Subject: Unattended coffee kiosk with a robot arm

Hello,

We build vending cabinets and sell them from a catalogue to offices, campuses and stations. Our buyers now ask for a coffee kiosk that runs without staff and lets people watch a robot arm make their drink. It should serve hot and iced coffee with milk and a choice of four syrups, print a picture on the foam, put a lid on, and hand the cup out. We expect to build 150 a year.

It stands indoors and must stay within 1250 mm wide, 1550 mm deep and 2400 mm high. Dry, it may weigh 650 kg at most, and it must roll to its place. There will be 200 mm free at each side and 400 mm above, and staff can get at the front and the back. The site gives 220 V on a 32 A circuit; the rated draw is 3.5 kW. There is no water pipe or drain, so one fill should last 40 drinks. Air round the appliances should stay within 10 K of the room.

The cup is a paper one, 80 mm across the rim, 115 mm high, 380 mL. Whatever a customer touches should lie between 800 and 1200 mm from the floor. We want a clear view of at least 800 x 600 mm, and people will lean on it with 300 N.

No hand may reach moving machinery, even while somebody takes a drink. If the power fails, the arm must stay where it is with a full cup. It should carry 1.5 kg and take tools with the ISO 9409-1-31.5-4-M5 pattern.

We are a sheet-metal shop. This volume won't pay for moulds or press tools, and two fitters build each machine.

Regards

## Design

**What fills the cabinet**

The appliances set the size before the arm does. A bean-to-cup machine is 320 x 600 x 646 mm, an ice maker 310 wide and a milk fridge 280 wide. Side by side they take 910 mm, and between posts in an 1100 mm cabinet I have 1017. The coffee machine's 600 mm depth sets the rear bay.

I could put the machines in the arm's cell, so that the cup goes straight under the coffee outlet. Then customers look at appliances, steam and milk get to the joints, and the arm has to work round a 600 mm deep box. Instead a dark steel wall divides the cabinet. Appliances, tanks and electrics lie behind it; coffee, milk, syrup and ice come through it. The cell in front is 626 mm deep from the wall to the door's skin, and the body comes to 1300.

The frame is welded from 40 x 40 x 2 steel tube, with 1.5 mm skins. Folded sheet alone would save the tube, but the doors, the arm and about 130 kg of appliances all need hard points. Front and rear doors each open 90 degrees, so the machine is served from front and back. At 105 degrees they would swing over 300 mm past the cabinet's right side, and a wall that runs on there, 200 mm away, would stop them short of their stays' latch. A loose door can swing shut on whoever works inside. At 90 degrees the stays latch, and the console reaches farthest, 35 + 95 = 130 mm past the side. The locks and the stop button are at the left side. Four levelling castors rated 300 kg carry (535 + 55) / 4 = 148 kg each with both tanks full and the stock in.

**Which arm**

The cup's foot stands at 820 mm at most on the printer's tray, and must get to 1252 - 115 = 1137 under the cup dropper. A SCARA would need at least 317 mm of lift, on a column in the middle of the view. An arm hung from the roof would cover the advertising display that I want on the back wall. I choose six axes on a pedestal, with the shoulder at 981 mm. The links are 270 and 270, then 80 to the flange and 120 to the cup: 740 in all. The farthest cup place, under the foam printer, is 531 mm from the base axis in plan, which leaves length to come in level from the side.

The joints, with 1.5 kg at the cup and the arm stretched level (its own weight is an estimate):

- J1 stands upright, so weight doesn't turn it. With about 2.5 kg m² hanging on it, 26 N m gives 10 rad/s². Its reducer is rated 34 N m.
- J2: 1.5 x 9.81 x 0.74 = 11 N m, and about 32 from the arm, makes 43. The standard size 20 unit is rated 40, so I take the high-torque one, 52 N m at 160:1. The motor gives 0.5 x 160 = 80 before losses.
- J3: 1.5 x 9.81 x 0.47 = 7, plus about 12, makes 19 against 22. The motor gives 0.42 x 80 = 34.
- J4 and J5 see about 4.4 N m against 5.4; their motors give 0.17 x 100 = 17.
- J6 has the load on its own axis, so 3.7 N m is ample.

All six are strain wave units with crossed roller bearings. J1 to J3 are closed hollow units, greased and sealed, so no grease reaches motor or brake. Each joint is a cartridge that is built on the bench and slides into its casting. A power pair and the bus run through the hollow shafts, so no cable hangs outside the moving links.

The six housings are A356 sand castings, machined where they mate. Dies are out at 150 a year, and milling such hollow shapes from solid wastes most of the block. Caps and covers are sintered nylon, which needs no tool. The pedestal is a 100 x 4 tube: a 300 N m jolt at its foot gives 300,000 / 27,800 = 11 MPa. The rails under it, with 1875 N each, see about 160 at their bolt holes; yield is 235.

The gripper's motor gives 0.25 N m on a pinion of 9 mm pitch radius that drives two racks, so each finger presses with 0.25 / (2 x 0.009) = 14 N. Through V-shaped pads at 35 degrees that makes 34 N of contact force in all. A full cup weighs about 4 N and needs a friction of 0.12.

**Handing out a cup without letting a hand in**

A single shutter fails: while it is open for the customer, it is open to the arm. So the hatch is an airlock. A gate slides behind the door's skin, and a shutter rises about 145 mm behind it. Each has a spring-thrown bolt of 1 kN, and the safety relay frees one bolt only while the other is thrown. Soft edges trip at 15 N and turn the blades back. The shutter runs between a steel frame and two tracks, so a push goes to the post and deck and not to its screw drive.

Gate, shutter, lid press and the printer's three axes are six screw stages of one kind, in three lengths: folded aluminium base, size 12 rail, NEMA 17 motor with an 8 mm lead screw, 60 N at 80 mm/s. A belt would do for the printer's scan, but would be a second design for fitters to learn.

**Spills, heat and current**

The deck under the arm is a welded stainless pan with its own drain. It lies 162 mm above the cap of a flat 20 L waste tank, so it empties by gravity. Power supplies, contactors and the station board sit at the top of the rear bay, behind a steel cover.

The ice maker gives off most of the heat: 450 W, plus 435 W taken from the water at 90 kg a day. Let into the bay, it would bring the sum below to 15 K. A duct on the rear door seals against the ice maker's back and leads its air straight out. That asks for a bought unit that draws in at its side and blows out behind. On the open door the duct stands 60 mm into the fridge's way, but 710 mm behind the hinge; the fridge is 470 deep, so it is out before it gets there. The other appliances pass clear of it. About 430 W remains, and 400 more in constant brewing. Two roof fans at half their free flow move 350 m³/h: 830 / (0.335 x 350) = 7 K.

**Making and building it**

Nearly all the cabinet is laser-cut, folded and welded. Hence the open folds, large corner radii and tapping screws. Stainless sheet is kept for wet places. The hatch surround, with its flared mouth, and the funnel-shaped platform can't be folded, and are sintered nylon.

The fitters weld and coat the frame, then fit floor, pedestal, deck, wall and shelf. The stations and display come next, then the bench-built arm, the shutter, the electrics and the appliances. The doors are hung and shimmed to height, and the roof with fans and sign goes on last. In service the spout panel, ice chute and hatch platform come off on thumb screws. Cup and lid tubes are filled where they stand, by turning a clear sleeve.

**Check against the brief**

- Size: met. 1103 of 1250 wide over the locks, 1395 of 1550 deep over the console, 2156 of 2400 high with the sign.
- Mass: met by estimate, about 535 of 650 kg dry; to be weighed. It rolls on castors at about half their rating.
- Supply: everything at full load is about 3.4 kW, or 15 A, which suits the 32 A circuit, but the 3.5 kW rating isn't shown. Nothing keeps the loads from peaking together, and with a coffee machine of 2.7 kW they would come to 3.4 + 0.9 = 4.3 kW, so I take one of 1.8. That leaves 0.1 kW for what the power supplies lose as heat, so the draw is to be measured, and also how much longer a drink then takes. Over 3.5 kW, the ice maker must pause during brewing.
- Forty drinks: 40 x 0.38 = 15 L of the 25 L tank. The other 10 L serve ice and rinsing. An ice maker at full output draws nearly 4 L an hour, so this is to be tested. Syrup gives 1000 / 40 = 25 mL a drink; milk, beans, cups and lids are still to be counted.
- Air within 10 K: 7 K by the sum above; to be tested.
- Touch heights: met. The cup stands at 897 mm, and the console's face runs from 882 to 1078, within 800 to 1200.
- View: the glass is 916 x 728 mm clear, but behind it the cases of the cup and lid droppers stand 634 apart and the filled tubes over them 735, short of 800. The glass begins 1122 mm up, too: a standing adult looks down on the arm, but somebody seated sees little more than its elbow. The buyer must be asked about both, or droppers, tubes and glass must move.
- 300 N on the glass: 300 x 758 / 4 over 5676 mm³ is 10 MPa if the whole width carries it. Near a side edge perhaps only a quarter does, which makes 40, and toughened glass stands about 100. The door will squeeze its sponge seals: those on the lock side give 58 N at 3 mm and get 150, so they yield about 5 mm more. Its magnet is only 3 from the switch, so the post needs a firm stop, which isn't in the model yet.
- No hand at the machinery: provided for by the airlock, door switches and stop button; to be proved by test. When a door opens, though, the drives get 0.5 s to stop, and a hand at 1.6 m/s goes 800 mm, past the whole cell. The doors need guard locks or a faster stop.
- Power failure: brakes hold J2 with 0.6 x 160 = 96 N m and J3 with 48. The gripper's motor has a brake of its own, and weight doesn't turn J1 or J6. J4 and J5 have none. Their reducers resist about 3 N m, and a full cup asks 2.2; to be tested. With 1.5 kg the wrist would sink, and press on a fitter's hand underneath with (4.4 - 3) / 0.2 = 7 N. The brief asks for a full cup only; whether more may sink is to be asked of the buyer. If not, or should a full cup sink in the test, both joints need small brakes in longer housings, and the load sums of J2 and J3 must be done again.
- 1.5 kg payload: the joints carry it. Held by the pads alone it needs a friction of 0.43; to be tested.
- Tool pattern: met, with M5 threads 7.5 mm deep.

Two more weak spots. With everything on at once the 24 V supply gives 14.2 A of its 14.6, which leaves hardly any reserve, so a larger one should be fitted. And the lid press has 60 N, which must be tried with the real lids and may need a finer screw.

design.py (build123d, millimetres) builds the pieces and their assembly, and ends with product, the parts list, where each made piece names the folder of its shop programs. Its other words: bodies: what moves as one, the first standing still; joins: how the copies of a body hold; joints: a tree, each at 0 in the pose drawn; stops: copies that meet at the end of a range; loops: pins that close a linkage; couples: gears, screws, belts and cables; cables: drawn only; order: each copy with the way it comes from, and how far; show: about six seconds of the product at work; bends: pressed aside as the other moves; yearly: how many are made in a year; spec: the ratings, loads, sizes and flows of such a product; drives: what moves each axis; tools: tool points with their payload. Part 1 of 7:

FILE: design.py
"""Single-arm coffee kiosk: a steel cabinet with a six-axis arm, a foam printer, a lid press and a pickup hatch."""
import math
from collections import defaultdict, namedtuple
from functools import cache

from build123d import *


# ---------------------------------------------------------------- sizes: cabinet
WIDTH, HEIGHT = 1100, 1950
DEPTH = 1300  # over both doors
SKIRT = 31  # floor to the skins' lower edge
CORNER = 32  # upright corners, outside
SKIN, PLATE, BRACKET, STAND, HEAVY = 1.5, 2, 3, 4, 8  # sheet thicknesses
SIDE, FRONT = WIDTH / 2, -DEPTH / 2
TUBE, TUBE_WALL, TUBE_R = 40, 2, 4  # frame tube
POST_X, POST_Y = SIDE - SKIN - TUBE / 2, 557
FRAME_END = POST_Y + TUBE / 2
SPAN, BAY = 2 * POST_X - TUBE, POST_Y - TUBE  # cross rails, side rails
INLAY = SPAN - 4  # sheets that lie between the posts
CASTOR_H, CASTOR_X, CASTOR_Y, CASTOR_BOLTS, PAD = 100, 457, 490, 70, 150
BASE_Z = CASTOR_H + HEAVY
FLOOR_Z, DECK_Z, SHELF_Z, DROPPER_Z, BRACE_Z, ROOF_Z = BASE_Z + TUBE, 558, 884, 1364, 1660, HEIGHT - PLATE  # tops of the rails
BEARERS = [(-330, FLOOR_Z), (330, FLOOR_Z), (-153, SHELF_Z), (172, SHELF_Z)]  # under the tanks and the appliances
TOP_SCREWS, FACE_SCREWS, SIDE_SCREWS = (-450, 0, 450), (-490, -290, 290, 490), (-200, -40, 40, 200)
PILOT, CLEAR, CLINCH = 3.3, 5, 5.4  # holes for ST4.2 tapping screws, for M4 screws and for M4 clinch nuts
SIDE_END, SIDE_LIP = 580, 25
VENT = (90, 8, 20)  # length, width and pitch of the air slots
VENT_Y, VENT_Z, VENT_BANK = 280, (320, 1000, 1200, 1400), 330  # the inlets in each side; a bank has three columns of eight slots
REAR_VENTS = [(-VENT_BANK / 2, VENT_Z[0]), (VENT_BANK / 2, VENT_Z[0]), (-310, VENT_Z[2])]  # the inlets in the rear door, seen from behind; the upper one keeps away from the condenser's outlet
MESH_SCREEN, MESH_FRAME, MESH_T, MESH = (328, 170), 8, 2, 0.4  # a 16 mesh insect screen lies behind each bank
WALL_Y = -TUBE / 2 - PLATE  # face of the dark wall

DOOR_TOP, DOOR_BACK = HEIGHT - 4, -585
PIVOT_X, PIVOT_Y, PIVOT_ARM = 535, -600, 24  # concealed pivots
DOOR_PLATE, BUSH_FLANGE, DOOR_PLAY = 4, 1, 0.6  # the door stands on its lower bush, with play over the upper one
PIVOT_Z = (BASE_Z + HEAVY, ROOF_Z - TUBE_R - HEAVY)  # the pivot plates' faces that carry the pins
SHIM, SHIMS, PIVOT_PIN = 1, 4, 16  # each pin takes 0 to 9 shims, which take up the weldments' scatter and set the door's height to its lock and the shutter
BUSH_Z = (PIVOT_Z[0] + SHIMS * SHIM, PIVOT_Z[1] - SHIMS * SHIM - DOOR_PLAY)
STILE, STILE_X = 30, 500
DOOR_SWING = 90  # a latching stay under the door's top plate ends the swing
BULB, BULB_SHUT, BULB_W, SEAL_WALL, SEAL_CLIP, SEAL_TAIL = 11, 8.5, 7, 1.5, 5.5, 15  # a sponge seal runs all round each door, is squeezed by 3 and presses the door against its lock
STAY_FOOT, STAY_HEAD, STAY_DROP, STAY_L = (-105, PIVOT_Y), (335, -616), 5, 400  # the front stay's pins on frame and door, its middle under their seats, and the length of its tube and bar
LOCK_Y, LOCK_Z, LOCK_LONG, LOCK_BARREL = -510, 1016, 100, 52
LOCK_STUB, LOCK_STUB_HOLE = 50, 19.5  # a stub of frame tube on the post carries each lock's barrel
HOOK_R, KEEPER, KEEPER_SLOT = 38, (19, 10), (9, 14)  # the hook's radius; the keeper's width, bar and slot
SWITCH_Z, SWITCH_HOLES, SWITCH_T, SWITCH_GAP = 1700, 78, 13, 3  # each door switch and its magnet lie face to face
STOP_Y, STOP_WELL = -400, 85  # the stop button is sunk into the left side, round the corner from the hatch
STUD_BASE, EARTH_X, EARTH_Z, MAIN_EARTH_Z = 2, 400, 800, 1580  # studs for the earth wires
WALL_EARTH, ROOF_EARTH = (-196, 1460), (-260, 150)
LUG, LUG_REACH, LOCK_WASHER, FLANGE_NUT, GROMMET_HOLE = 0.8, 18.3, 0.9, 4.6, 30

WINDOW_Z, WINDOW, WINDOW_R, BORDER = 1486, (964, 776), 55, 24
GLASS, GLASS_LAP, GASKET, GASKET_FREE = 6, 15, 2, 3  # the foam is squeezed by a third
GLAZING_BAR, GLAZING_PAD, GLAZING_EDGE, CLAMP_W = (850, 20, 10), 2, 10, 35  # the pane's edge lies that far from the screws
GLAZING_SCREWS = [(x, 0) for x in range(-400, 401, 160)]
HATCH_X, HATCH_Z, SURROUND = -337, 955, (272, 252)
HATCH, HATCH_FLARE = (182, 202), 230
SURROUND_EDGE, SURROUND_CROWN, LINER_DEPTH, SILL = 18, 46, 144, 8
HATCH_SCREWS, LINER_FLANGE = [(x, z) for x in (-70, 70) for z in (-114, 114)], 21
PLATFORM_D, PLATFORM_H, PLATFORM_Y = 176, 43, -596
PLATFORM_SCREWS, INSERT = (-50, 50), (5, 8)  # thumb screws from below, inside the door, in heat-set inserts
PLATFORM_FALL, PLATFORM_DRAIN, PLATFORM_LOW = 12, 8, 5  # its floor is a funnel: the slope, the hole, and the room under it
DRAIN_STUB, DRAIN_HOSE = (12, 1, 20), 16  # diameter, wall and length of the flush outlets under liner and deck
CUP_RIM, CUP_FOOT, CUP_H, CUP_GRIP = 80, 56, 115, 80  # 380 mL; gripped that high over its foot
CONSOLE_X, CONSOLE_TOP, CONSOLE, CONSOLE_R = 231, 1078, (492, 210), 22
CONSOLE_TILT, CONSOLE_STAND = 21, 20  # lean, and the top edge's distance from the door
CONSOLE_WINDOWS = ((-232.5, 92), (108, 232.5))
CONSOLE_SCREWS = [(-200, -54), (140, -54), (-90, -198), (200, -198)]  # from inside the door
SHELL_WALL, BOSS, BOSS_HOLE = 3, 8.6, 3.5  # surround and platform
CARRIER_SCREWS, CARRIER_LEGS, CARRIER_FOOT, UNIT_BACK = [(x, y) for x in (-238.5, 100, 238.5) for y in (-48, 38)], (-60, 50), 22, -23  # behind the fascia's face
SCREEN, SCREEN_AT, READER, READER_AT, CAMERA_AT = (313, 176), (-70, 0), (114, 118), (171, -26), (191, 66)
PANEL, PANEL_Z, PANEL_R = (954, 660), 433, 30
PANEL_PROUD, PANEL_TAB, PANEL_TABS, TAB_T = 40, 30, 520, 5
HEADER_H, SIGN_W = 206, 1032
HEADER_BACK, SIGN, HEADER_LIP = -300, 3, 20
HEADER_BOLTS = [(x, y) for x in (-250, 250) for y in (-500, -340)]
FANS, FAN, FAN_HOLES, FAN_HOLE, FAN_WAY = [(-250, 440), (250, 440)], (172, 51), 162, 4.3, 146  # they blow out through the roof, each between a screen and a finger guard
FAN_FLATS, FAN_HUB, FAN_WIRE, FAN_RINGS = 150, 70, 1.6, range(34, FAN_WAY + 1, 16)  # the frame across its flats, the hub, and the guard's wire and rings
INLET_AT, ANTENNA_AT, ANTENNA_STUD = (435, 490), (400, 110), 16  # in the roof: over the main switch, and over the router

# ---------------------------------------------------------------- sizes: stations
DISPLAY, DISPLAY_Z, VESA = (970, 549, 54), 1641, 200  # VESA 200 x 200, M6
BEAM, BEAM_Z = (1000, 66, 60), 1366
DROPPER_IN, DROPPER_H, STACK_X, STACK_D = 317, 97, 420, 100
DROPPER_Y, DROPPER_LONG, STACK_PITCH, STACK_H = -(TUBE + BAY) / 2 - 120, 250, 120, 520
DROPPER_SCREWS, SOCKET, STACK_WALL, NOZZLE_WALL = 82, 14, 3, 1
STACK_SILL, STACK_MOUTH, STACK_STAY_Z = 60, 16, 1860  # above its sill each tube is cut open that far from its axis
SLEEVE_D, SLEEVE_WALL, SLEEVE_MOUTH = 105, 2, 24  # a clear sleeve turns on the tube and shuts it
CUP_THROAT, LID_THROAT = (100, 112), (116, 135)  # diameter, and depth under the case's top
SPOUT_X, SPOUT_Z, SPOUT = 14, 1158, (87, 115, 100)
NOZZLE_X, NOZZLE_TOP, NOZZLE_END, NOZZLE_D, NOZZLE_R = 292, 1213, 1139, 8, 24
STATION_Y = -110  # the cup under spout, nozzle and chute
WALL_SLOTS = [(233, 1285, 30), (233, 1241, 30), (233, 1197, 30), (233, 1147, 30), (-210, 1278, 44)]  # x, z, length
SERVICE_PANEL = (-207, 230, 1000, 1298)  # left, right, bottom and top; it carries the spout
SERVICE_WAY, SERVICE_Z, SERVICE_SCREWS = (320, 276), 1148, [(SPOUT_X + x, z) for x in (-180, 180) for z in (1016, 1070)]  # the way to the spout's hoses
TRAY_X, TRAY_Z, TRAY = 85, 966, (710, 156, 30)  # drip tray
TRAY_SCREWS, DRAIN_AT, FINGER_HOLES = (-335, -30, 200, 335), (120, -40), (-180, 60)
CHUTE_X, CHUTE, CHUTE_L, CHUTE_FALL, CHUTE_LIP = -215, 50, 178, 35, (-88, 1088)  # ice chute: a square tube, its fall, and y and z of its lip over the cup
CHUTE_WAY, CHUTE_TAB, CHUTE_SCREWS = (54, 66), (40, 112, 1134), [(CHUTE_X - 51, z) for z in (1090, 1112)]  # its way through the wall, and the width, height and middle of its tab
PRINTER_X, PRINTER_Y, PRINTER_W, PRINTER_FOOT, PRINTER_TOP = -410, -140, 100, 620, 1118  # foam printer
INK = (35, 50, 89)
PARK_AT, PARK_H = (-60, 39), 118.5  # the print head's cap, from the cup's axis and over its tray
PRESS_X, PRESS_Y, PRESS_D, PRESS_Z, PRESS_PAD, PRESS_TOP = 377, -135, 74, 1151, 24, 1217
BELL_D, BELL_Z, BELL_H, BELL_STEM, BELL_SUNK = 96, 1098, 23, 44, 4  # the bell under the pad
SHUTTER_X, SHUTTER_Y, SHUTTER = -470, -494, (206, 220)
TRACK_X, TRACK_W, TRACK_GAP, TRACK_SCREWS = 108.5, 23, 5, (835, 910, 985, 1060)  # the shutter runs between its frame and two tracks, 1 clear of each
SHUTTER_FRAME_TOP, SHUTTER_FRAME_STEP, SHUTTER_FRAME_RIGHT, SHUTTER_POST_SCREWS = 1080, 990, -218, (620, 790, 960)
GATE_W, GATE_PLAY, GATE_TAIL, GATE_STAGE_Y, GATE_FOOT = 250, 4, (227, 40), 40, 81  # the gate slides behind the door's skin
GATE_SLOT = BRACKET + 2 * GATE_PLAY
FORK_L, FORK_T, FORK_LAP, FORK_PLAY, FORK_CLEAR, FORK_STUDS = 18, 12, 10, 0.4, 3, [(-9, 16), (9, 16)]  # two forks beside the slot hold the blade's upper and lower edge
EDGE_H, EDGE_LIP = 20, (0.7, 6)  # sensing edges on shutter and gate
BOLT_D, BOLT_THROW, BOLT_PLAY, BOLT_SCREWS, BOLT_FLANGE, SHUTTER_BOLT_X = 8, 8, 1, (-28, 28), 5, -290  # guard locks
WALL_PORTS = {"lift": (-330, 720), "printer": (-330, 1080), "press": (440, 1075), "left": (-484, 1245), "right": (484, 1245), "display": (300, 1440), "drain": (205, 778), "arm": (86, 726)}  # cable ways
WALL_PORT, HOSE_PORTS, SHELF_PORTS = 24, [(-320, 515), (114, 110)], [(-400, 37), (-280, 37), (NOZZLE_X, 37), (240, 37)]

# one kind of screw stage moves printer, shutter and lid press
STAGE_T, STAGE_W, STAGE_FLANGE, STAGE_TAIL, SCREW_Y = 5, 64, 51, 16, 28
SLIDER_W, SLIDER_L, SLIDER_TOP, SLIDER_HOLES = 30, 50, 53, 26
GUIDE_H, CARRIAGE_HOLES, CARRIAGE_THREAD = 13, (20, 15), 3.5  # size 12 miniature rail
NEMA, NEMA_HOLES, NEMA_PILOT, NEMA_L = 42.3, 31, 22, 34  # NEMA 17
NUT_SUNK, NUT_HOLES = 7, 16
PRINTER_TRAVEL, SHUTTER_TRAVEL, PRESS_TRAVEL = 130, 220, 72
STAGE_H = STAGE_T + SLIDER_TOP
LIFT_Z, SHUTTER_Z, PRESS_STAGE_Z = 685, 622, 1042  # the motors' faces

# service bay
BREWER, ICE_MAKER, FRIDGE = (320, 600, 646), (310, 490, 600), (280, 470, 470)
BREWER_X, ICE_X, FRIDGE_X = SPOUT_X, -320, 330
BREWER_Y, ICE_Y, FRIDGE_Y = 630, -14, 70  # the coffee machine's service front and the fridge's door look to the rear door
ICE_FACE, ICE_OUTLET, ICE_STAND, HAT_FOOT = 60, 214, (260, 370, 110), 24  # the ice maker's front and its outlet's height; a stand gives its chute the fall
ICE_LOUVRE, ICE_LOUVRES = (240, 8), range(80, 280, 18)  # length and width of the ice maker's air slots, and their heights over its stand
DUCT, DUCT_R, DUCT_SILL, DUCT_GAP = (280, 510), 30, 70, 12.5  # a duct on the rear door leads the condenser's air out: its size, corners, height over the stand, and gap to the ice maker
DUCT_SLOTS, DUCT_SCREEN = (2, 24), (220, 490)  # the columns and rows of its outlet in the door, and their screen
DUCT_BULB, DUCT_BULB_W, DUCT_CLIP = 18, 12, 10  # the sponge seal round its mouth: free height, width and clip
APPLIANCE_FEET, FOOT_D = [(x, y) for x in (-110, 110) for y in (140, 440)], 30
TANKS = {"Tank": ((-330, 330), (250, 290, 400), 85, 62), "Waste tank": ((330, 300), (250, 400, 220), 130, 90)}  # place, size, and the cap's offset and diameter; the waste tank's lies behind the deck and lower
TANK_CAP = 26
PUMP_AT, PUMP_FEET, FILTER_AT = (-125, 430), (80, 120), (-125, 200)
GROUNDS_AT, GROUNDS_D, BIN_AT, BIN = (60, 376), 110, (75, 376), (220, 300, 420)
SYRUP_X, SYRUP_Y, SYRUP_PUMP_Y = (-430, -330, -230, -130), -440, -250
BOARD_PLATE, PLATE_Z = (1012, 324), 1782
BOX_DEEP, BOX_LIP, CABLE_SLOT = 170, 24, 11  # the plate's folded ends, a cover and the roof shut the electrics in; the cables leave by a slot below
SUPPLY_48, SUPPLY_24, COMPUTER, ROUTER = (-345, 1838), (-90, 1838), (155, 1838), (370, 1838)  # x and z on the plate
DIN_Z, DIN_RAILS, STATION_BOARD_AT = 1712, {"DIN rail": (-80, 350), "Breaker rail": (-370, 160)}, (240, 1715)  # each rail's middle and length
BRIDGE, BREAKER_WINDOW = (170, 40, 104), (132, 48)  # a bridge carries the breakers so far out that their toggles stand through the cover
SWITCH_PLATE, SWITCH_PLATE_X, SWITCH_PLATE_Z = (240, 160), 420, 1470  # just inside the rear door, on its hinge post
SWITCH_BOXES = {"Main switch": (15, (90, 120, 70), (50, 28)), "Service switch": (-80, (68, 68, 55), (28, 20))}  # place on that plate, box, and knob
STATION_BOARD, STATION_HOLES, PLUG_H = (210, 100), [(x, y) for x in (-100, 0, 100) for y in (-45, 45)], 6
STATION_PLUGS = {**{name: (x, 40) for name, x in (("printer lift", -66), ("shutter", -42), ("printer feed", -18), ("printer scan", 16), ("lid press", 40), ("gate", 64), ("print head", 85), ("drives", -86))},
                 **{name: (x, -40) for name, x in (("supply", -86), ("bus", -72), ("syrup", -56), ("rinse", -40), ("water", -29), ("levels", -15), ("cup droppers", 16), ("lid droppers", 38), ("cup sensor", 56), ("lights", 72))}}

# ---------------------------------------------------------------- sizes: arm
ARM_X, ARM_Y, PEDESTAL_L = 86, -330, 509
BASE_H, UPPER_ARM, FOREARM, FLANGE_REACH, GRIP_REACH = 300, 270, 270, 80, 120
UPPER_ARM_DIP, FOREARM_DIP = 53, 68  # below the horizontal, seen from the elbow

# J1 to J3: closed hollow-shaft strain wave units of sizes 20 and 17, greased and sealed at both ends, with the catalogue's faces
Hollow = namedtuple("Hollow", "flange thick rise length bore shaft face screws circle thread input in_circle")
HOLLOW_20 = Hollow(95, 8, 19, 51.5, 21, 26, 62, 8, 46, 6, 34, 27.5)
HOLLOW_17 = Hollow(84, 7, 20, 56.5, 19, 24, 54, 12, 40, 4.5, 32, 25.5)
UNIT_WALL, UNIT_GRIP, UNIT_STEP, UNIT_GAP, FACE_PILOT = 2, 12, 1, 0.9, 0.8  # the sleeve round the unit; both flanges together; output over body and shaft over output; between its parts; the recess that centres on the output
INPUT_PILOT, INPUT_WEB, INPUT_THREAD, HUB_SKIRT = 3, 4, 4.5, 5  # the rotor shaft's flange on the unit's input end, and the rotor hub's skirt over its six screws

# three sizes of joint cartridge; the output looks up, with its face at z = OUTPUT
Size = namedtuple("Size", "name outer wall body recess depth bolts bolt_circle bolt out_bolts out_circle out_bolt motor stack gap rotor sleeve unit")
LARGE = Size("Large", 106, 7, 74, 96, 27.5, 12, 84, 3, 8, 56, 4, 60, 10, 43, 33, 44.5, HOLLOW_20)
MEDIUM = Size("Medium", 90, 6.5, 64, 85, 31.5, 12, 74, 3, 6, 48, 3, 50, 14, 35, 26, 50.5, HOLLOW_17)  # round the unit's flange its barrel stands 2 proud of the upper arm
SMALL = Size("Small", 76, 6.5, 55, 70, 14, 6, 62, 3, 6, 42, 3, 40, 14, 26, 19, 28, None)
WAVE, MOTOR_WALL, ELBOW_D = 34, 6.5, 86  # the wrist units' wave generator, the sleeves round the stators, and the upper arm's end
REDUCER_FLANGE, SEAT_RING, RIM, OUTPUT, SPIGOT, SEAL_W = 6, 14, 16, 17, 12, 5
RADIAL_Z, RADIAL_SUNK = 6.5, 0.4  # radial screws, from the foot's end
BEARING, RING_FIT, RING_PLAY = (17, 26, 5), 0.01, 0.02  # 6803: its inner ring is tight on a ground m5 seat, its outer ring is bonded in front and slides behind
REAR_BEARING_Z, PRELOAD_GAP, GRIND_STOCK = -3.4, 1.4, 0.2  # from the end plate's seat; the wave washer, 3.2 high when free, gives 40 N
PILOT_BOSS, FRONT_BEARING_Z, HUB_SEAT, SHAFT_BORE, RING_SEAT, LINER_D = 30, 10, 19, 13, 16, 12
END_PLATE, REGISTER, LEAD_HOLE, STANDOFF, BOARD_T, TIE_THREAD = 6, 2, 4, 8, 1.6, 7.2
DRIVE_BOARD, DRIVE_BORE, DRIVE_HOLES = 53, 14, 45
CODE_RING, CODE_HUB, READ_R, READ_H, READ_GAP = (30, 1.8), 4, 11.25, 0.9, 0.4  # nonius rings, their hubs' wall, and the read heads' radius, height and air gap
TUBE_BUSH = (14, 6)  # in the rotor shaft's rear end, where it carries the cable tube
DRIVE_PLUG_R, POWER_PLUGS, BUS_PLUGS, LEAD_PADS, BRAKE_PAD = 20.5, (115, 65), (225, 320), [(22.5, 4.6 * k) for k in (-1, 0, 1)], (18.5, 0)  # each pair of sockets is wired in parallel
BRAKE_D, BRAKE_L, BRAKE_HOLES = 41, 13, 33
SLIP, TIGHT = 0.04, 0.02  # play of a spigot or bonded seat, and interference of a press fit
CORE_STOCK = 2  # a side, in the cored bores
FOOT_D_ARM, FOOT_T, FOOT_BOLTS = 152, 14, 132
SHOULDER_NECK, SHOULDER_WAIST, BARREL_OFFSET = 110, 84, 52
BASE_SEAT = BASE_H - SHOULDER_NECK - OUTPUT
ROLL_SEAT, WRIST_NECK = 116, 51
FOREARM_L, PITCH_OFFSET, WRIST_SEAT = FOREARM - ROLL_SEAT - OUTPUT, WRIST_NECK + OUTPUT, FLANGE_REACH - OUTPUT - SPIGOT
SHOULDER_REAR, ELBOW_REAR, FOREARM_REAR, WRIST_REAR, CAP_H = -104, -114, -73, -93, 12
# forearm, from its foot: distance, near and far side off the roll axis, half height
FOREARM_ROWS = [(10, -35.5, 35.5, 35), (22, -35, 42, 35), (37, -28, 62, 34), (52, -14, 88, 33), (67, 9, 109, 32), (82, 38, 122, 31), (97, 59, 129, 31), (116, 67, 132, 31), (FOREARM_L, 68, 132, 31)]
FOREARM_ROOM = [(12, -23.5, 23.5, 23), (24, -27, 33, 27), (38, -19, 51, 27), (52, -3, 76, 26), (67, 22, 99, 25), (82, 52, 114, 24), (97, 71, 122, 24), (116, 81, 125, 21.5), (FOREARM_L, 84, 125, 20)]
# upper arm, from the elbow: the circles that its outline wraps; a negative radius is a hollow
UPPER_ARM_OUTLINE = [(0, 0, ELBOW_D / 2), (35, -5, 43), (UPPER_ARM, 0, LARGE.outer / 2), (125, 4, 45), (58, 105, -70)]
TRAY_H, TRAY_WALL, HUB_H, COVER_H, COVER_R, SHELL, DRAFT = 30, 6, 20, 18, 15, 2.5, 1.5
HUB_WAY, HUB_FACE, COVER_SUNK, DOWEL_SUNK = 24, 12, 12, 6
HUB_DOWELS = {LARGE: (34, 22.5), MEDIUM: (52, 0)}  # circle and angle, between the screws
SOCKET_THREAD, SOCKET_IN, SOCKET_OUT = (16, 1.5), 9, 44  # the base's connector, with its plug
COVER_SCREWS = [(x, y) for x in (78, 192) for y in (-26, 20)]
TOOL_CIRCLE, TOOL_PILOT, TOOL_DOWEL, TOOL_THREAD = 31.5, 20, 5, 7.5  # ISO 9409-1-31.5-4-M5
CRUSH_D, CRUSH_WALL = 14, 2.5
PEDESTAL_D, PEDESTAL_WALL, PEDESTAL_PLATE, PEDESTAL_FOOT, PEDESTAL_BOLTS = 100, 4, 12, 200, 160

# gripper; z = 0 is the tool flange and the fingers close along x
GRIPPER, GRIPPER_R, GRIPPER_FLOOR, GRIPPER_PLATE = (92, 66, 42), 8, 6, 5
GRIPPER_POCKET, GRIPPER_BOLTS = (70, 58), 82
JAW_SQUEEZE, DOWEL_HOLE = 1.2, 3.5  # the fingers close that far past a cup of the usual size
JAW_Y, JAW_X, JAW_TRAVEL, JAW_H, JAW_HOLES, JAW_THREAD = 21, 10, 18, 10, (10, 15), 3  # size 9 miniature rails
MODULE, PINION_TEETH, BACKLASH, RACK_T, RACK = 1, 18, 0.08, 6, (-23.5, 22)
FINGER_H, FINGER_FOOT, FINGER_V, FINGER_PAD, PAD_L = 20, 5.5, 35, 3, 16
FINGER_RELIEF = (3, 0.5)  # width and depth of the step in the sole, where it passes over the other finger's rack
RACK_Z = GRIPPER[2] + GRIPPER_PLATE + JAW_H
GUARD_TOP, GUARD_SCREWS = 75, (-28, 28)

sin, cos, tan = (lambda a: math.sin(math.radians(a))), (lambda a: math.cos(math.radians(a))), (lambda a: math.tan(math.radians(a)))
X, Y, Z = Vector(1, 0, 0), Vector(0, 1, 0), Vector(0, 0, 1)
CHUTE_Z = round(CHUTE_LIP[1] + (WALL_Y + PLATE / 2 - CHUTE_LIP[0]) * tan(CHUTE_FALL) + CHUTE / 2 / cos(CHUTE_FALL), 1)  # where it passes the wall
TO_SHOULDER, TO_WRIST, TO_TOOL = Vector(cos(UPPER_ARM_DIP), 0, -sin(UPPER_ARM_DIP)), Vector(-cos(FOREARM_DIP), 0, -sin(FOREARM_DIP)), -X
ARM_FOOT = Vector(ARM_X, ARM_Y, FLOOR_Z + PEDESTAL_L + 2 * PEDESTAL_PLATE)
SHOULDER = ARM_FOOT + Z * BASE_H
ELBOW = SHOULDER - TO_SHOULDER * UPPER_ARM
WRIST = ELBOW + TO_WRIST * FOREARM

# ---------------------------------------------------------------- features
UP, DOWN = (Align.CENTER, Align.CENTER, Align.MIN), (Align.CENTER, Align.CENTER, Align.MAX)
CUT = Mode.SUBTRACT
PITCH = {2.5: 0.45, 3: 0.5, 4: 0.7, 5: 0.8, 6: 1, 8: 1.25}
CLEARANCE = {3: 3.4, 4: 4.5, 5: 5.5, 6: 6.6, 8: 9}
CAP_HEAD, SUNK_HEAD = {3: 5.5, 4: 7, 5: 8.5, 6: 10, 8: 13}, {3: 6.72, 4: 8.96}
PLAN_XZ = Plane(origin=(0, 0, 0), x_dir=(1, 0, 0), z_dir=(0, -1, 0))  # sketch x, z; looks to the front


def facing(point, normal, across=None):
    """A place whose z points along normal."""
    return Location(Plane(origin=point, x_dir=across, z_dir=normal))


def ring(diameter, count, z=0, start=0, normal=Z):
    """Places on a bolt circle."""
    return [facing((diameter / 2 * cos(start + 360 * k / count), diameter / 2 * sin(start + 360 * k / count), z), normal) for k in range(count)]


def spokes(diameter, count, z=0, start=0):
    """Places round a cylinder that look outward."""
    return [facing((diameter / 2 * cos(a), diameter / 2 * sin(a), z), (cos(a), sin(a), 0)) for a in (start + 360 * k / count for k in range(count))]


def corners(dx, dy, x=0, y=0):
    return [(x + i * dx / 2, y + j * dy / 2) for i in (-1, 1) for j in (-1, 1)]


def on_top(points, z, normal=Z):
    return [facing((x, y, z), normal) for x, y in points]


def on_front(points, y, normal=-Y):
    return [facing((x, y, z), normal) for x, z in points]


def block(x0, x1, y0, y1, z0, z1, mode=Mode.ADD):
    with Locations(((x0 + x1) / 2, (y0 + y1) / 2, (z0 + z1) / 2)):
        Box(abs(x1 - x0), abs(y1 - y0), abs(z1 - z0), mode=mode)


def boss(places, d, height):
    with Locations(*places):
        Cylinder(d / 2, height, align=UP)


def drill(places, d, depth):
    with Locations(*places):
        Cylinder(d / 2, depth, align=DOWN, mode=CUT)


def half_section(points):
    """The face that a round piece is revolved from: (radius, z)."""
    return Face(Wire.make_polygon([(r, 0, z) for r, z in points]))


def sink(places, points):
    with Locations(*places):
        add(Solid.revolve(half_section(points), 360, Axis.Z), mode=CUT)


def tap(places, d, depth):
    """Blind threads, with the tap drill three pitches deeper."""
    core, floor = (d - PITCH[d]) / 2, depth + 3 * PITCH[d]
    sink(places, [(0, 0), (d / 2, 0), (d / 2, -depth), (core, -depth), (core, -floor), (0, -floor - core / tan(59))])


def countersink(places, d, depth, sunk=0):
    top, hole = SUNK_HEAD[d] / 2 + sunk, CLEARANCE[d] / 2
    sink(places, [(0, 0), (top, 0), (hole, hole - top), (hole, -depth), (0, -depth)])


def counterbore(places, d, depth, head_depth):
    drill(places, CLEARANCE[d], depth)
    drill(places, CAP_HEAD[d] + 0.5, head_depth)


def slots(places, length, width, depth):
    slot = Face(slot_outline(length, width))
    add([Solid.extrude(at * slot, (at * Pos(0, 0, -depth)).position - at.position) for at in places], mode=CUT)


@cache
def slot_outline(length, width):
    return wrapped([(-(length - width) / 2, 0, width / 2), ((length - width) / 2, 0, width / 2)])


def wrapped(circles, inset=0):
    """The outline of a band laid anticlockwise round circles (x, y, radius)."""
    circles, lines = [(Vector(x, y), r - inset) for x, y, r in circles], []
    for (a, ra), (b, rb) in zip(circles, circles[1:] + circles[:1]):
        angle = math.degrees(math.atan2((b - a).Y, (b - a).X) - math.acos((ra - rb) / (b - a).length))
        out = Vector(cos(angle), sin(angle))
        lines.append((a + out * ra, b + out * rb))
    arcs = [Edge.make_tangent_arc(q, q - p, following[0]) for (p, q), following in zip(lines, lines[1:] + lines[:1])]
    return Wire([edge for line, arc in zip(lines, arcs) for edge in (Edge.make_line(*line), arc)])


def rounded(width, height, radius, x=0, y=0):
    """A rectangle with round corners, as a face."""
    return Face(wrapped([(x + i * (width / 2 - radius), y + j * (height / 2 - radius), radius) for i, j in ((1, 1), (-1, 1), (-1, -1), (1, -1))]))


def folded(points, t, radii=None):
    """The section of a folded sheet: one side follows the points, the metal lies to their left, and each corner has its inside radius (t, if none is given)."""
    points = [Vector(*p) for p in points]
    ways = [(b - a).normalized() for a, b in zip(points, points[1:])]
    sides = []
    for shift in (0, t):
        at, edges = points[0] + Z.cross(ways[0]) * shift, []
        start = at
        for corner, a, b, inside in zip(points[1:], ways, ways[1:], radii or [t] * len(ways)):
            turn = math.copysign(1, a.cross(b).Z)
            radius = inside + t * (turn > 0)
            centre = corner - a * radius * tan(a.get_angle(b) / 2) + Z.cross(a) * radius * turn
            first, last = (centre - Z.cross(way) * (radius * turn - shift) for way in (a, b))
            edges += [Edge.make_line(at, first), Edge.make_tangent_arc(first, a, last)]
            at = last
        end = points[-1] + Z.cross(ways[-1]) * shift
        sides.append((start, end, edges + [Edge.make_line(at, end)]))
    return Face(Wire([*sides[0][2], Edge.make_line(sides[0][1], sides[1][1]), *sides[1][2], Edge.make_line(sides[1][0], sides[0][0])]))


def along_x(section, x0, x1, mode=Mode.ADD):
    """Extrudes a section that is drawn in y and z."""
    extrude(Plane.YZ.offset(x0) * section, amount=x1 - x0, dir=X, mode=mode)


def along_y(section, y0, y1, mode=Mode.ADD):
    """Extrudes a section that is drawn in x and z."""
    extrude(PLAN_XZ.offset(-y0) * section, amount=y1 - y0, dir=Y, mode=mode)


def along_z(section, z0, z1, mode=Mode.ADD):
    extrude(Plane.XY.offset(z0) * section, amount=z1 - z0, dir=Z, mode=mode)


def stepped(start, outside, inside=(), edge=0.4):
    """The half section of a turned piece from z = start up: (diameter, up to z) outside and inside, with its sharp edges chamfered."""
    def side(steps):
        points, z = [], start
        for d, top in steps:
            points += [(d / 2, z), (d / 2, top)]
            z = top
        return points

    loop = [p for p in side(outside) + side(inside or [(0, outside[-1][1])])[::-1]]
    loop = [Vector(*p) for k, p in enumerate(loop) if p != loop[k - 1]]
    profile = []
    for before, at, after in zip(loop[-1:] + loop, loop, loop[1:] + loop[:1]):
        a, b = at - before, after - at
        if a.cross(b).Z > 0 and at.X > 0 and min(a.length, b.length) > 2.2 * edge > 0:
            profile += [at - a.normalized() * edge, at + b.normalized() * edge]
        elif abs(a.cross(b).Z) > 1e-9:
            profile.append(at)
    return [(round(p.X, 4), round(p.Y, 4)) for p in profile]


def turn(profile, mode=Mode.ADD):
    revolve(half_section(profile), Axis.Z, mode=mode)


def thread(d, start, end, male=False, pitch=None):
    return {"male": male, "d": d, "pitch": pitch or PITCH[d], "from": list(start), "to": list(end)}


def threads_at(places, d, depth):
    return [thread(d, at.position, (at * Pos(0, 0, -depth)).position) for at in places]


# ---------------------------------------------------------------- standard parts
@cache
def make_screw(kind, d, length):
    head, high = {"ISO4762": (CAP_HEAD.get(d), d), "ISO7380": (1.9 * d if d < 6 else 1.75 * d, 0.55 * d), "ISO10642": (SUNK_HEAD.get(d), 0), "TAPPING": (1.9 * d, 0.74 * d)}[kind]
    r, tip = head / 2, 0.12 * d
    crown = {"ISO4762": [(d / 2, 0), (r, 0), (r, 0.9 * high), (r - 0.1 * high, high)], "ISO10642": [(d / 2, d / 2 - r), (r, 0)]}.get(kind, [(d / 2, 0), (r, 0), (r, 0.2 * high), (0.8 * r, 0.65 * high), (0.45 * r, high)])
    with BuildPart() as screw:
        turn([(0, -length), (d / 2 - tip, -length), (d / 2, tip - length), *crown, (0, high)])
        with BuildSketch(Plane.XY.offset(high)):
            if kind == "TAPPING":
                Rectangle(0.8 * d, 0.2 * d)
                Rectangle(0.2 * d, 0.8 * d)
            else:
                RegularPolygon((0.4 if kind == "ISO4762" else 0.31) * d, 6, major_radius=False)
        extrude(amount=-0.4 * d, mode=CUT)
    return screw.part


@cache
def make_set_screw(d, length):
    with BuildPart() as screw:
        turn([(0, -length), (0.38 * d, -length), (d / 2, 0.12 * d - length), (d / 2, 0), (0, 0)])
        with BuildSketch():
            RegularPolygon(d / 4, 6, major_radius=False)
        extrude(amount=-d / 2, mode=CUT)
    return screw.part


@cache
def make_thumb_screw(d, length):  # its knurl is left out
    with BuildPart() as screw:
        turn(stepped(-length, [(d, 0), (2 * d, 6), (4 * d, 9.5)]))
    return screw.part


@cache
def make_ring_terminal():
    """The wire leaves along x."""
    with BuildPart() as lug:
        along_z(Face(wrapped([(0, 0, 4.25), (8, 0, 1.8)])), 0, LUG)
        boss([facing((7.8, 0, 2), X)], 4.9, LUG_REACH - 7.8)
        drill([Pos(0, 0, LUG)], 4.3, LUG)
    return lug.part


def make_grommet(panel):
    """The panel's face is z = 0; the lip behind it is pushed through."""
    return make_round(-panel - 2.2, ((32, -panel), (GROMMET_HOLE, 0), (37, 2.2)), ((WALL_PORT, 2.2),), 0.6)


@cache
def make_nut(d, flats, high, collar=0):
    """With a collar it holds a nylon insert."""
    with BuildPart() as nut:
        with BuildSketch():
            RegularPolygon(flats / 2, 6, major_radius=False)
        extrude(amount=high)
        Cylinder(0.45 * flats, high + collar, align=UP)
        Cylinder(d / 2, high + collar, align=UP, mode=CUT)
    return nut.part


@cache
def make_round(start, outside, inside=(), edge=0):
    """A bought part that is plain and round."""
    with BuildPart() as part:
        turn(stepped(start, outside, inside, edge))
    return part.part


@cache
def make_flange_nut():
    with BuildPart() as nut:
        add(make_nut(4, 7, FLANGE_NUT))
        turn([(2, 0), (5, 0), (5, 0.8), (2, 1.8)])
    return nut.part


def make_shoulder_screw(length):
    return make_round(-13, ((8, -2.8), (6.25, 0), (10, length), (16, length + 7)), (), 0.4)


@cache
def make_wave_washer():
    rise = (PRELOAD_GAP - 0.3) / 2
    rims = [Edge.make_spline([(d / 2 * cos(a), d / 2 * sin(a), rise + rise * cos(3 * a)) for a in range(0, 360, 10)], periodic=True) for d in (21.4, 25.6)]
    with BuildPart() as washer:
        extrude(Face.make_surface_from_curves(*rims), amount=0.3, dir=Z)
    return washer.part


@cache
def make_standoff(d, flats, high, stud):
    with BuildPart() as standoff:
        with BuildSketch():
            RegularPolygon(flats / 2, 6, major_radius=False)
        extrude(amount=high)
        Cylinder(d / 2, stud, align=DOWN)
        drill([Pos(0, 0, high)], d, 6)
    return standoff.part


# ---------------------------------------------------------------- frame
def frame_tube(length, size=TUBE):
    """Square tube along x, with its top at z = 0."""
    along_x(rounded(size, size, TUBE_R, 0, -size / 2), -length / 2, length / 2)
    along_x(rounded(size - 2 * TUBE_WALL, size - 2 * TUBE_WALL, TUBE_R - TUBE_WALL, 0, -size / 2), -length / 2, length / 2, CUT)


POST_L, POST_MID = ROOF_Z - BASE_Z, (ROOF_Z + BASE_Z) / 2
STILE_Z = (BUSH_Z[0] + BUSH_FLANGE + DOOR_PLATE, BUSH_Z[1] - BUSH_FLANGE - DOOR_PLATE)
STILE_L, STILE_VENT = STILE_Z[1] - STILE_Z[0], 5
PLATES_Z = (STILE_Z[0] - DOOR_PLATE / 2, STILE_Z[1] + DOOR_PLATE / 2)
POST_HOLES = on_top([(SWITCH_Z - POST_MID + k * SWITCH_HOLES / 2, 0) for k in (-1, 1)], 0) + on_front([(z - POST_MID, -TUBE / 2) for z in SHUTTER_POST_SCREWS], -TUBE / 2)
RAIL_TOP_HOLES, RAIL_FACE_HOLES = on_top([(x, 0) for x in TOP_SCREWS], 0), on_front([(x, -TUBE / 2) for x in FACE_SCREWS], -TUBE / 2)
PEDESTAL_RAIL_HOLES, SIDE_RAIL_HOLES = on_top([(ARM_X + k * PEDESTAL_BOLTS / 2, 0) for k in (-1, 1)], 0), on_top([(x, 0) for x in SIDE_SCREWS], 0)


@cache
def make_post():
    with BuildPart() as post:
        frame_tube(POST_L)
        drill(POST_HOLES, PILOT, TUBE_WALL)
    return post.part


@cache
def make_cross_rail():
    with BuildPart() as rail:
        frame_tube(SPAN)
        drill(RAIL_TOP_HOLES, PILOT, TUBE_WALL)
        drill(RAIL_FACE_HOLES, PILOT, TUBE)
    return rail.part


@cache
def make_pedestal_rail():
    with BuildPart() as rail:
        frame_tube(SPAN)
        drill(PEDESTAL_RAIL_HOLES, CRUSH_D, TUBE)
    return rail.part


@cache
def make_crush_sleeve():
    """Keeps a pedestal bolt from flattening the rail."""
    with BuildPart() as sleeve:
        turn(stepped(0, [(CRUSH_D, TUBE)], [(CRUSH_D - 2 * CRUSH_WALL, TUBE)], 0))
    return sleeve.part


@cache
def make_side_rail():
    with BuildPart() as rail:
        frame_tube(BAY)
        drill(SIDE_RAIL_HOLES, PILOT, TUBE_WALL)
    return rail.part


LOCK_STUB_HOLES = [Pos(LOCK_STUB / 2 - (POST_Y - TUBE / 2 + LOCK_Y), 0, 0)]


@cache
def make_lock_support():
    """Its end at +x is welded to the post."""
    with BuildPart() as support:
        frame_tube(LOCK_STUB)
        drill(LOCK_STUB_HOLES, LOCK_STUB_HOLE, TUBE)
    return support.part


PAD_SHIFT = (POST_X + TUBE / 2 - 6 - PAD / 2 - CASTOR_X, FRAME_END - 6 - PAD / 2 - CASTOR_Y)


@cache
def make_castor_pad():
    with BuildPart() as pad:
        along_z(rounded(PAD, PAD, 8, *PAD_SHIFT), -HEAVY / 2, HEAVY / 2)
        drill(on_top(corners(CASTOR_BOLTS, CASTOR_BOLTS), HEAVY / 2), 8, HEAVY)
    return pad.part

@cache
def make_castor():  # wheel, swivel and foot are one piece here
    """Levelling castor: a wheel at +x, and a foot that a thumbwheel screws down at -x."""
    with BuildPart() as castor:
        along_z(rounded(90, 90, 8), -6, 0)
        drill(on_top(corners(CASTOR_BOLTS, CASTOR_BOLTS), 0), 9, 6)
        boss([Pos(0, 0, -16)], 74, 10)  # swivel bearing
        along_y(Face(wrapped([(-47, -68, 8), (24, -68.5, 14), (24, -26, 12), (-26, -26, 12)])), -24, 24)
        with Locations(facing((24, 0, 31.5 - CASTOR_H), Y)):
            Cylinder(31.5, 32)
        boss([Pos(-20, 0, -CASTOR_H)], 26, 6)
        boss([Pos(-20, 0, 4 - CASTOR_H)], 34, 10)
        boss([Pos(-20, 0, 14 - CASTOR_H)], 46, 16)
    return castor.part


@cache
def make_pivot_plate():
    """Origin on the door's axis; its end at +y is welded to the post."""
    with BuildPart() as plate:
        with BuildSketch():
            Circle(PIVOT_ARM / 2)
            Rectangle(PIVOT_ARM, -PIVOT_Y - FRAME_END, align=(Align.CENTER, Align.MIN))
        extrude(amount=HEAVY / 2, both=True)
        drill([Pos(0, 0, HEAVY / 2)], 8, HEAVY)
    return plate.part


def vent_field(x, z, columns, rows):
    return [(x + (i - (columns - 1) / 2) * (VENT[0] + 20), z + (j - (rows - 1) / 2) * VENT[2]) for i in range(columns) for j in range(rows)]


@cache
def make_side_panel(locks):
    """Its outer face is y = 0 and looks to -y."""
    with BuildPart() as panel:
        along_x(folded([(0, HEIGHT), (0, SKIRT), (SIDE_LIP, SKIRT)], SKIN), -SIDE_END, SIDE_END)
        rear = -1 if locks else 1
        slots([facing((x, 0, z), -Y, X) for height in VENT_Z for x, z in vent_field(rear * VENT_Y, height, 3, 8)], *VENT[:2], SKIN)
        if locks:
            with BuildSketch(PLAN_XZ):
                with Locations(*[(y, LOCK_Z) for y in (LOCK_Y, -LOCK_Y)]):
                    Circle(9.7)
                Rectangle(2 * DEPTH, 2 * HEIGHT, mode=Mode.INTERSECT)
                with Locations(*[(y + k * 10.2, LOCK_Z) for y in (LOCK_Y, -LOCK_Y) for k in (-1, 1)]):
                    Rectangle(4, 20, mode=CUT)  # flats for the lock's barrel
            extrude(amount=-SKIN, mode=CUT)
            drill(on_front([(-STOP_Y, LOCK_Z)], 0), STOP_WELL + 0.6, SKIN)
        else:  # on the hinge side the lip is mitred, and the doors' edges swing past it
            bend = 2 * SKIN
            for end in (-1, 1):
                mitre = [(end * SIDE_END, bend), (end * SIDE_END, SIDE_LIP), (end * (SIDE_END - SIDE_LIP + bend), SIDE_LIP)]
                along_z(Face(Wire.make_polygon(mitre)), SKIRT, SKIRT + SKIN, CUT)
    return panel.part


def rail_screws(*rails):
    return [(x, y) for x in TOP_SCREWS for y in rails]


PEDESTAL_HOLES = corners(PEDESTAL_BOLTS, PEDESTAL_BOLTS, ARM_FOOT.X, ARM_FOOT.Y)
PUMP_SCREWS = corners(*PUMP_FEET, *PUMP_AT)
FILTER_SCREWS = [(FILTER_AT[0] + k * 65, FILTER_AT[1]) for k in (-1, 1)]
SYRUP_SCREWS = [(x, SYRUP_PUMP_Y + k * 45) for x in SYRUP_X for k in (-1, 1)]
LEAK_AT = (-190, 490)


@cache
def make_floor():
    with BuildPart() as floor:
        along_z(rounded(INLAY, 2 * FRAME_END, 3), 0, PLATE)
        drill(on_top(rail_screws(-POST_Y, 0, POST_Y), PLATE), CLEAR, PLATE)
        drill(on_top(PUMP_SCREWS + FILTER_SCREWS + SYRUP_SCREWS + [LEAK_AT], PLATE), PILOT, PLATE)
        along_z(rounded(PEDESTAL_FOOT + 4, PEDESTAL_FOOT + 4, 12, ARM_FOOT.X, ARM_FOOT.Y), 0, PLATE, CUT)
    return floor.part


SHUTTER_BACK = SHUTTER_Y + STAGE_H
SHUTTER_FEET = corners(44, 36, SHUTTER_X, SHUTTER_BACK + 38)
SHUTTER_FRAME_Y = SHUTTER_Y - (TRACK_GAP + BRACKET) / 2
SHUTTER_FRAME_FEET = [(HATCH_X + k * 70, SHUTTER_FRAME_Y - 24) for k in (-1, 1)]
DECK_PORT = (SHUTTER_X + 70, SHUTTER_BACK - STAGE_T - SCREW_Y)
DECK_HOLE, LIP, DRAIN_BORE = FOOT_D_ARM + 8, 20, DRAIN_STUB[0] - 2 * DRAIN_STUB[1]
DECK_DEEP, DECK_DRAIN = FRAME_END + TUBE / 2, (PRINTER_X, PRINTER_Y)


@cache
def make_deck():
    """With its two ends a watertight pan; its outlet lies plumb under the printer's tray. Screws and grommet are set in food-grade sealant."""
    with BuildPart() as deck:
        along_x(folded([(-FRAME_END, LIP), (-FRAME_END, 0), (TUBE / 2, 0), (TUBE / 2, LIP)], SKIN), -INLAY / 2, INLAY / 2)
        drill(on_top(rail_screws(-POST_Y, 0), SKIN), CLEAR, SKIN)
        drill(on_top(SHUTTER_FEET + SHUTTER_FRAME_FEET, SKIN), PILOT, SKIN)
        drill(on_top([DECK_PORT], SKIN), GROMMET_HOLE, SKIN)
        drill(on_top([DECK_DRAIN], SKIN), DRAIN_BORE, SKIN)
        drill([Pos(ARM_FOOT.X, ARM_FOOT.Y, SKIN)], DECK_HOLE, SKIN)
    return deck.part


@cache
def make_pan_end(length, high):
    """Stands on z = 0 across a folded channel, and closes it."""
    with BuildPart() as end:
        along_x(rounded(length, high, SKIN, 0, high / 2), -SKIN / 2, SKIN / 2)
    return end.part


@cache
def make_drain_stub():
    d, _, length = DRAIN_STUB
    with BuildPart() as stub:
        turn(stepped(0, [(d, length)], [(DRAIN_BORE, length)], 0))
    return stub.part


@cache
def make_deck_collar():
    with BuildPart() as collar:
        with BuildSketch():
            Circle(DECK_HOLE / 2 + 15)
            Circle(PEDESTAL_D / 2 + 0.1, mode=CUT)
            with Locations((0, 0.25)):
                Rectangle(2 * DECK_HOLE, DECK_HOLE, align=(Align.CENTER, Align.MAX), mode=CUT)
        extrude(amount=SKIN)
    return collar.part


APPLIANCES = {"Ice maker": Pos(ICE_X, ICE_Y, ICE_STAND[2]), "Coffee machine": Pos(BREWER_X, BREWER_Y) * Rot(0, 0, 180), "Milk fridge": Pos(FRIDGE_X, FRIDGE_Y)}  # over the shelf
ICE_STAND_Y = sum(y for _, y in APPLIANCE_FEET) / len(APPLIANCE_FEET)
ICE_STAND_SCREWS = corners(ICE_STAND[0] + HAT_FOOT + 2, ICE_STAND[1] - 60, 0, ICE_STAND_Y)


@cache
def make_ice_stand():
    width, length, high = ICE_STAND
    w = width / 2
    with BuildPart() as stand:
        along_y(folded([(w + HAT_FOOT, PLATE), (w, PLATE), (w, high), (-w, high), (-w, PLATE), (-w - HAT_FOOT, PLATE)], PLATE), ICE_STAND_Y - length / 2, ICE_STAND_Y + length / 2)
        drill(on_top(APPLIANCE_FEET, high), FOOT_D / 2 + 1, PLATE)
        drill(on_top(ICE_STAND_SCREWS, PLATE), CLEAR + 1, PLATE)
    return stand.part


@cache
def make_shelf():
    with BuildPart() as shelf:
        along_z(rounded(INLAY - 4 * PLATE, FRAME_END + TUBE / 2, 3, 0, (FRAME_END - TUBE / 2) / 2), 0, PLATE)
        along_y(folded([(INLAY / 2, -30), (INLAY / 2, PLATE), (-INLAY / 2, PLATE), (-INLAY / 2, -30)], PLATE), TUBE / 2 + 4, BAY + TUBE / 2 - 4)
        drill(on_top(rail_screws(0, POST_Y), PLATE), CLEAR, PLATE)
        drill([APPLIANCES[name] * foot for name in ("Coffee machine", "Milk fridge") for foot in on_top(APPLIANCE_FEET, PLATE)], FOOT_D / 2 + 1, PLATE)
        drill(on_top([(ICE_X + x, ICE_Y + y) for x, y in ICE_STAND_SCREWS], PLATE), PILOT, PLATE)
        drill(on_top(HOSE_PORTS + SHELF_PORTS, PLATE), GROMMET_HOLE, PLATE)
        drill(on_top([GROUNDS_AT], PLATE), GROUNDS_D, PLATE)
    return shelf.part


def stage_length(travel):
    return STAGE_T + SLIDER_L + travel + STAGE_TAIL


def stage_mounts(travel):
    """x and z of a stage's four fixing holes."""
    return [(x, z) for x in (-25, 25) for z in (24, stage_length(travel) - 12)]


WALL_SCREWS = [(x, top - TUBE / 2) for x in FACE_SCREWS for top in (SHELF_Z, BRACE_Z, ROOF_Z)]
BEAM_SCREWS = [(x, BEAM_Z + 14) for x in (-400, 0, 400)]
PRINTER_SCREWS = [(PRINTER_X + x, z) for x in (-41, 41) for z in (PRINTER_FOOT + 20, PRINTER_TOP - 40)]
PRESS_SCREWS = [(PRESS_X + x, PRESS_STAGE_Z + z) for x, z in stage_mounts(PRESS_TRAVEL)]
TRAY_HOLES = [(TRAY_X + x, TRAY_Z + 14) for x in TRAY_SCREWS]
NOZZLE_SCREWS = [(NOZZLE_X, NOZZLE_TOP + k * 18) for k in (-1, 1)]
SPOUT_SCREWS = [(SPOUT_X + k * 30, SPOUT_Z + 70) for k in (-1, 1)]
SPOUT_PORT = (SPOUT_X, SPOUT_Z + 36)
VESA_SCREWS = corners(VESA, VESA, 0, DISPLAY_Z)
WALL_NUTS = BEAM_SCREWS + PRINTER_SCREWS + PRESS_SCREWS + TRAY_HOLES + SERVICE_SCREWS + CHUTE_SCREWS


@cache
def make_wall():
    """The dark wall between work cell and service bay; its face is y = 0."""
    low = DECK_Z + SKIN
    with BuildPart() as wall:
        along_y(rounded(INLAY, ROOF_Z - 2 - low, 3, 0, (ROOF_Z - 2 + low) / 2), 0, PLATE)
        drill(on_front(WALL_SCREWS + NOZZLE_SCREWS + [WALL_EARTH], 0), CLEAR, PLATE)
        drill(on_front(WALL_NUTS, 0), CLINCH, PLATE)
        drill(on_front(VESA_SCREWS, 0), CLEARANCE[6], PLATE)
        drill(on_front(WALL_PORTS.values(), 0), GROMMET_HOLE, PLATE)
        along_y(rounded(*SERVICE_WAY, 12, SPOUT_X, SERVICE_Z), 0, PLATE, CUT)
        drill(on_front([(PRINTER_X + x, LIFT_Z + z) for x, z in stage_mounts(PRINTER_TRAVEL)], 0), 6, PLATE)  # room for the lift's screws
        drill(on_front([(NOZZLE_X, NOZZLE_TOP)], 0), NOZZLE_D + 4, PLATE)
        along_y(rounded(*CHUTE_WAY, 4, CHUTE_X, CHUTE_Z), 0, PLATE, CUT)
        for side in (-1, 1):  # over the deck's ends and their beads
            block(side * (INLAY / 2 - 6), side * INLAY / 2, 0, PLATE, low, low + LIP, CUT)
        for x, z, length in WALL_SLOTS:
            slots([facing((x, 0, z), -Y, Z)], length, 5, PLATE)
    return wall.part


@cache
def make_service_panel():
    """Lies on the wall's face, and comes off with the spout when that and its hoses are cleaned."""
    left, right, bottom, top = SERVICE_PANEL
    with BuildPart() as panel:
        along_y(rounded(right - left, top - bottom, 3, (left + right) / 2, (bottom + top) / 2), -PLATE, 0)
        along_y(rounded(CHUTE_WAY[0], CHUTE_WAY[1] + 4, 4, CHUTE_X, CHUTE_Z), -PLATE, 0, CUT)
        drill(on_front(SERVICE_SCREWS + SPOUT_SCREWS, -PLATE), CLEAR, PLATE)
        drill(on_front([SPOUT_PORT], -PLATE), WALL_PORT, PLATE)
    return panel.part


SIGN_PORT = (340, -335)
INLET_SCREWS = [(INLET_AT[0] + k * 12, INLET_AT[1] + k * 15) for k in (-1, 1)]


def fan_screws(x=0, y=0):
    return [(x + k * FAN_HOLES / 2, y) for k in (-1, 1)]


@cache
def make_roof():
    with BuildPart() as roof:
        along_z(rounded(WIDTH - 2 * SKIN - 1, 2 * FRAME_END, 3), 0, PLATE)
        drill(on_top(rail_screws(-POST_Y, 0, POST_Y) + INLET_SCREWS + [ROOF_EARTH] + [p for fan in FANS for p in fan_screws(*fan)], PLATE), CLEAR, PLATE)
        drill(on_top(HEADER_BOLTS, PLATE), CLEARANCE[6] + 1, PLATE)
        drill(on_top([INLET_AT], PLATE), WALL_PORT, PLATE)
        drill(on_top([SIGN_PORT], PLATE), GROMMET_HOLE, PLATE)
        drill(on_top(FANS, PLATE), FAN_WAY, PLATE)
        drill(on_top([ANTENNA_AT], PLATE), ANTENNA_STUD + 0.5, PLATE)
    return roof.part


# ---------------------------------------------------------------- doors: the outer face is y = 0 and looks to -y
DOOR_DEEP = DOOR_BACK - FRONT
OPENING = (WINDOW[0] - 2 * BORDER, WINDOW[1] - 2 * BORDER)
PANEL_SCREWS = corners(PANEL[0] - 2 * SKIN - PANEL_TAB, PANEL_TABS, 0, PANEL_Z)
CONSOLE_PORT = (CONSOLE_X + 120, CONSOLE_TOP - 130)


def door_skin(hinge):
    """The skin with its rolled corners, notched on the hinge side for the pivot plates."""
    along_z(folded([(-SIDE, DOOR_DEEP), (-SIDE, 0), (SIDE, 0), (SIDE, DOOR_DEEP)], SKIN, [CORNER - SKIN] * 2), SKIRT, DOOR_TOP)
    for z0, z1 in ((PIVOT_Z[0] - 2 * HEAVY, BUSH_Z[0] + BUSH_FLANGE), (STILE_Z[1] + DOOR_PLATE, DOOR_TOP)):
        block(hinge * (SIDE - SKIN), hinge * SIDE, CORNER + 1, DOOR_DEEP, z0, z1, CUT)


@cache
def make_front_skin():
    with BuildPart() as skin:
        door_skin(1)
        along_y(rounded(OPENING[0] + 2, OPENING[1] + 2, WINDOW_R - BORDER + 1, 0, WINDOW_Z), 0, SKIN, CUT)
        along_y(rounded(*HATCH, 2, HATCH_X, HATCH_Z), 0, SKIN, CUT)
        drill(on_front([(HATCH_X + x, HATCH_Z + z) for x, z in HATCH_SCREWS] + [(CONSOLE_X + x, CONSOLE_TOP + z) for x, z in CONSOLE_SCREWS], 0), CLEAR, SKIN)
        drill(on_front(PANEL_SCREWS, 0), CLEARANCE[5] + 1, SKIN)
        drill(on_front([CONSOLE_PORT], 0), GROMMET_HOLE, SKIN)
    return skin.part


@cache
def make_rear_skin():
    with BuildPart() as skin:
        door_skin(-1)
        slots([facing((x, 0, z), -Y, X) for bank in REAR_VENTS for x, z in vent_field(*bank, 3, 8)], *VENT[:2], SKIN)
        slots([facing((x, 0, z), -Y, X) for x, z in vent_field(-ICE_X, DUCT_Z, *DUCT_SLOTS)], *VENT[:2], SKIN)  # the condenser's outlet
    return skin.part


DUCT_Z = SHELF_Z + PLATE + ICE_STAND[2] + DUCT_SILL + DUCT[1] / 2
DUCT_DEEP = DEPTH / 2 - SKIN - ICE_Y - ICE_MAKER[1] - DUCT_GAP


@cache
def make_condenser_duct():
    """The lower half of the duct; its edge at z = 0 stands on the door's skin."""
    w, h = DUCT[0] / 2, DUCT[1] / 2
    with BuildPart() as duct:
        along_z(folded([(-w, 0), (-w, -h), (w, -h), (w, 0)], SKIN, [DUCT_R - SKIN] * 2), 0, DUCT_DEEP)
    return duct.part


def duct_band(width):
    """A band round the duct's mouth, centred on its wall."""
    outer, inner = (rounded(DUCT[0] + grow, DUCT[1] + grow, DUCT_R + grow / 2) for grow in (width - SKIN, -width - SKIN))
    return Face(outer.outer_wire(), [inner.outer_wire()])


@cache
def make_duct_seal():  # its hollow is left out
    """Clips over the duct's edge, which lies at z = 0. Squeezed by the shut door, and drawn 0.5 into the ice maker's back."""
    with BuildPart() as seal:
        along_z(duct_band(DUCT_BULB_W), -DUCT_CLIP, DUCT_GAP + 0.5)
        fillet(seal.edges().group_by(Axis.Z)[-1], DUCT_BULB_W / 2 - 1)
        along_z(duct_band(SKIN), -DUCT_CLIP, 0, CUT)
    return seal.part


@cache
def make_door_plate():
    with BuildPart() as plate:
        along_z(Face(wrapped([(SIDE - CORNER, CORNER, CORNER - SKIN), (SIDE - SKIN - 3, DOOR_DEEP - 3, 3), (SKIN + 3 - SIDE, DOOR_DEEP - 3, 3), (CORNER - SIDE, CORNER, CORNER - SKIN)])), -DOOR_PLATE / 2, DOOR_PLATE / 2)
        drill([Pos(PIVOT_X, PIVOT_Y - FRONT, DOOR_PLATE / 2)], 12, DOOR_PLATE)
    return plate.part


@cache
def make_stile():
    with BuildPart() as stile:
        frame_tube(STILE_L, STILE)
        drill([Location()], STILE_VENT, TUBE_WALL)  # lets the air out while it is welded
    return stile.part


DOOR_SEAL_L, SIDE_SEAL_L = 2 * (SIDE - SKIN - BULB_W), PLATES_Z[1] - PLATES_Z[0] + BULB_W


def bulb(across=0):
    """Squeezed by the shut door, and drawn 0.5 into the frame."""
    return Face(wrapped([(across, BULB_W / 2, BULB_W / 2), (across, BULB_SHUT - BULB_W / 2, BULB_W / 2)]))  # its hollow is left out


@cache
def make_door_seal():
    """Clips over a door plate's edge, which lies at y = 0."""
    with BuildPart() as seal:
        along_x(bulb().rotate(Axis.Z, -90), -DOOR_SEAL_L / 2, DOOR_SEAL_L / 2)
        block(-DOOR_SEAL_L / 2, DOOR_SEAL_L / 2, -SEAL_CLIP, BULB_W / 2, -BULB_W / 2, BULB_W / 2)
        block(-DOOR_SEAL_L / 2, DOOR_SEAL_L / 2, -SEAL_CLIP, 0, -DOOR_PLATE / 2, DOOR_PLATE / 2, CUT)
    return seal.part


@cache
def make_side_seal():
    """Its tail sticks to the inside of the skin at x = 0, and y = 0 is the skin's edge."""
    with BuildPart() as seal:
        along_z(bulb(-BULB_W / 2), -SIDE_SEAL_L / 2, SIDE_SEAL_L / 2)
        block(-SEAL_WALL, 0, -SEAL_TAIL, BULB_W / 2, -STILE_L / 2, STILE_L / 2)
    return seal.part
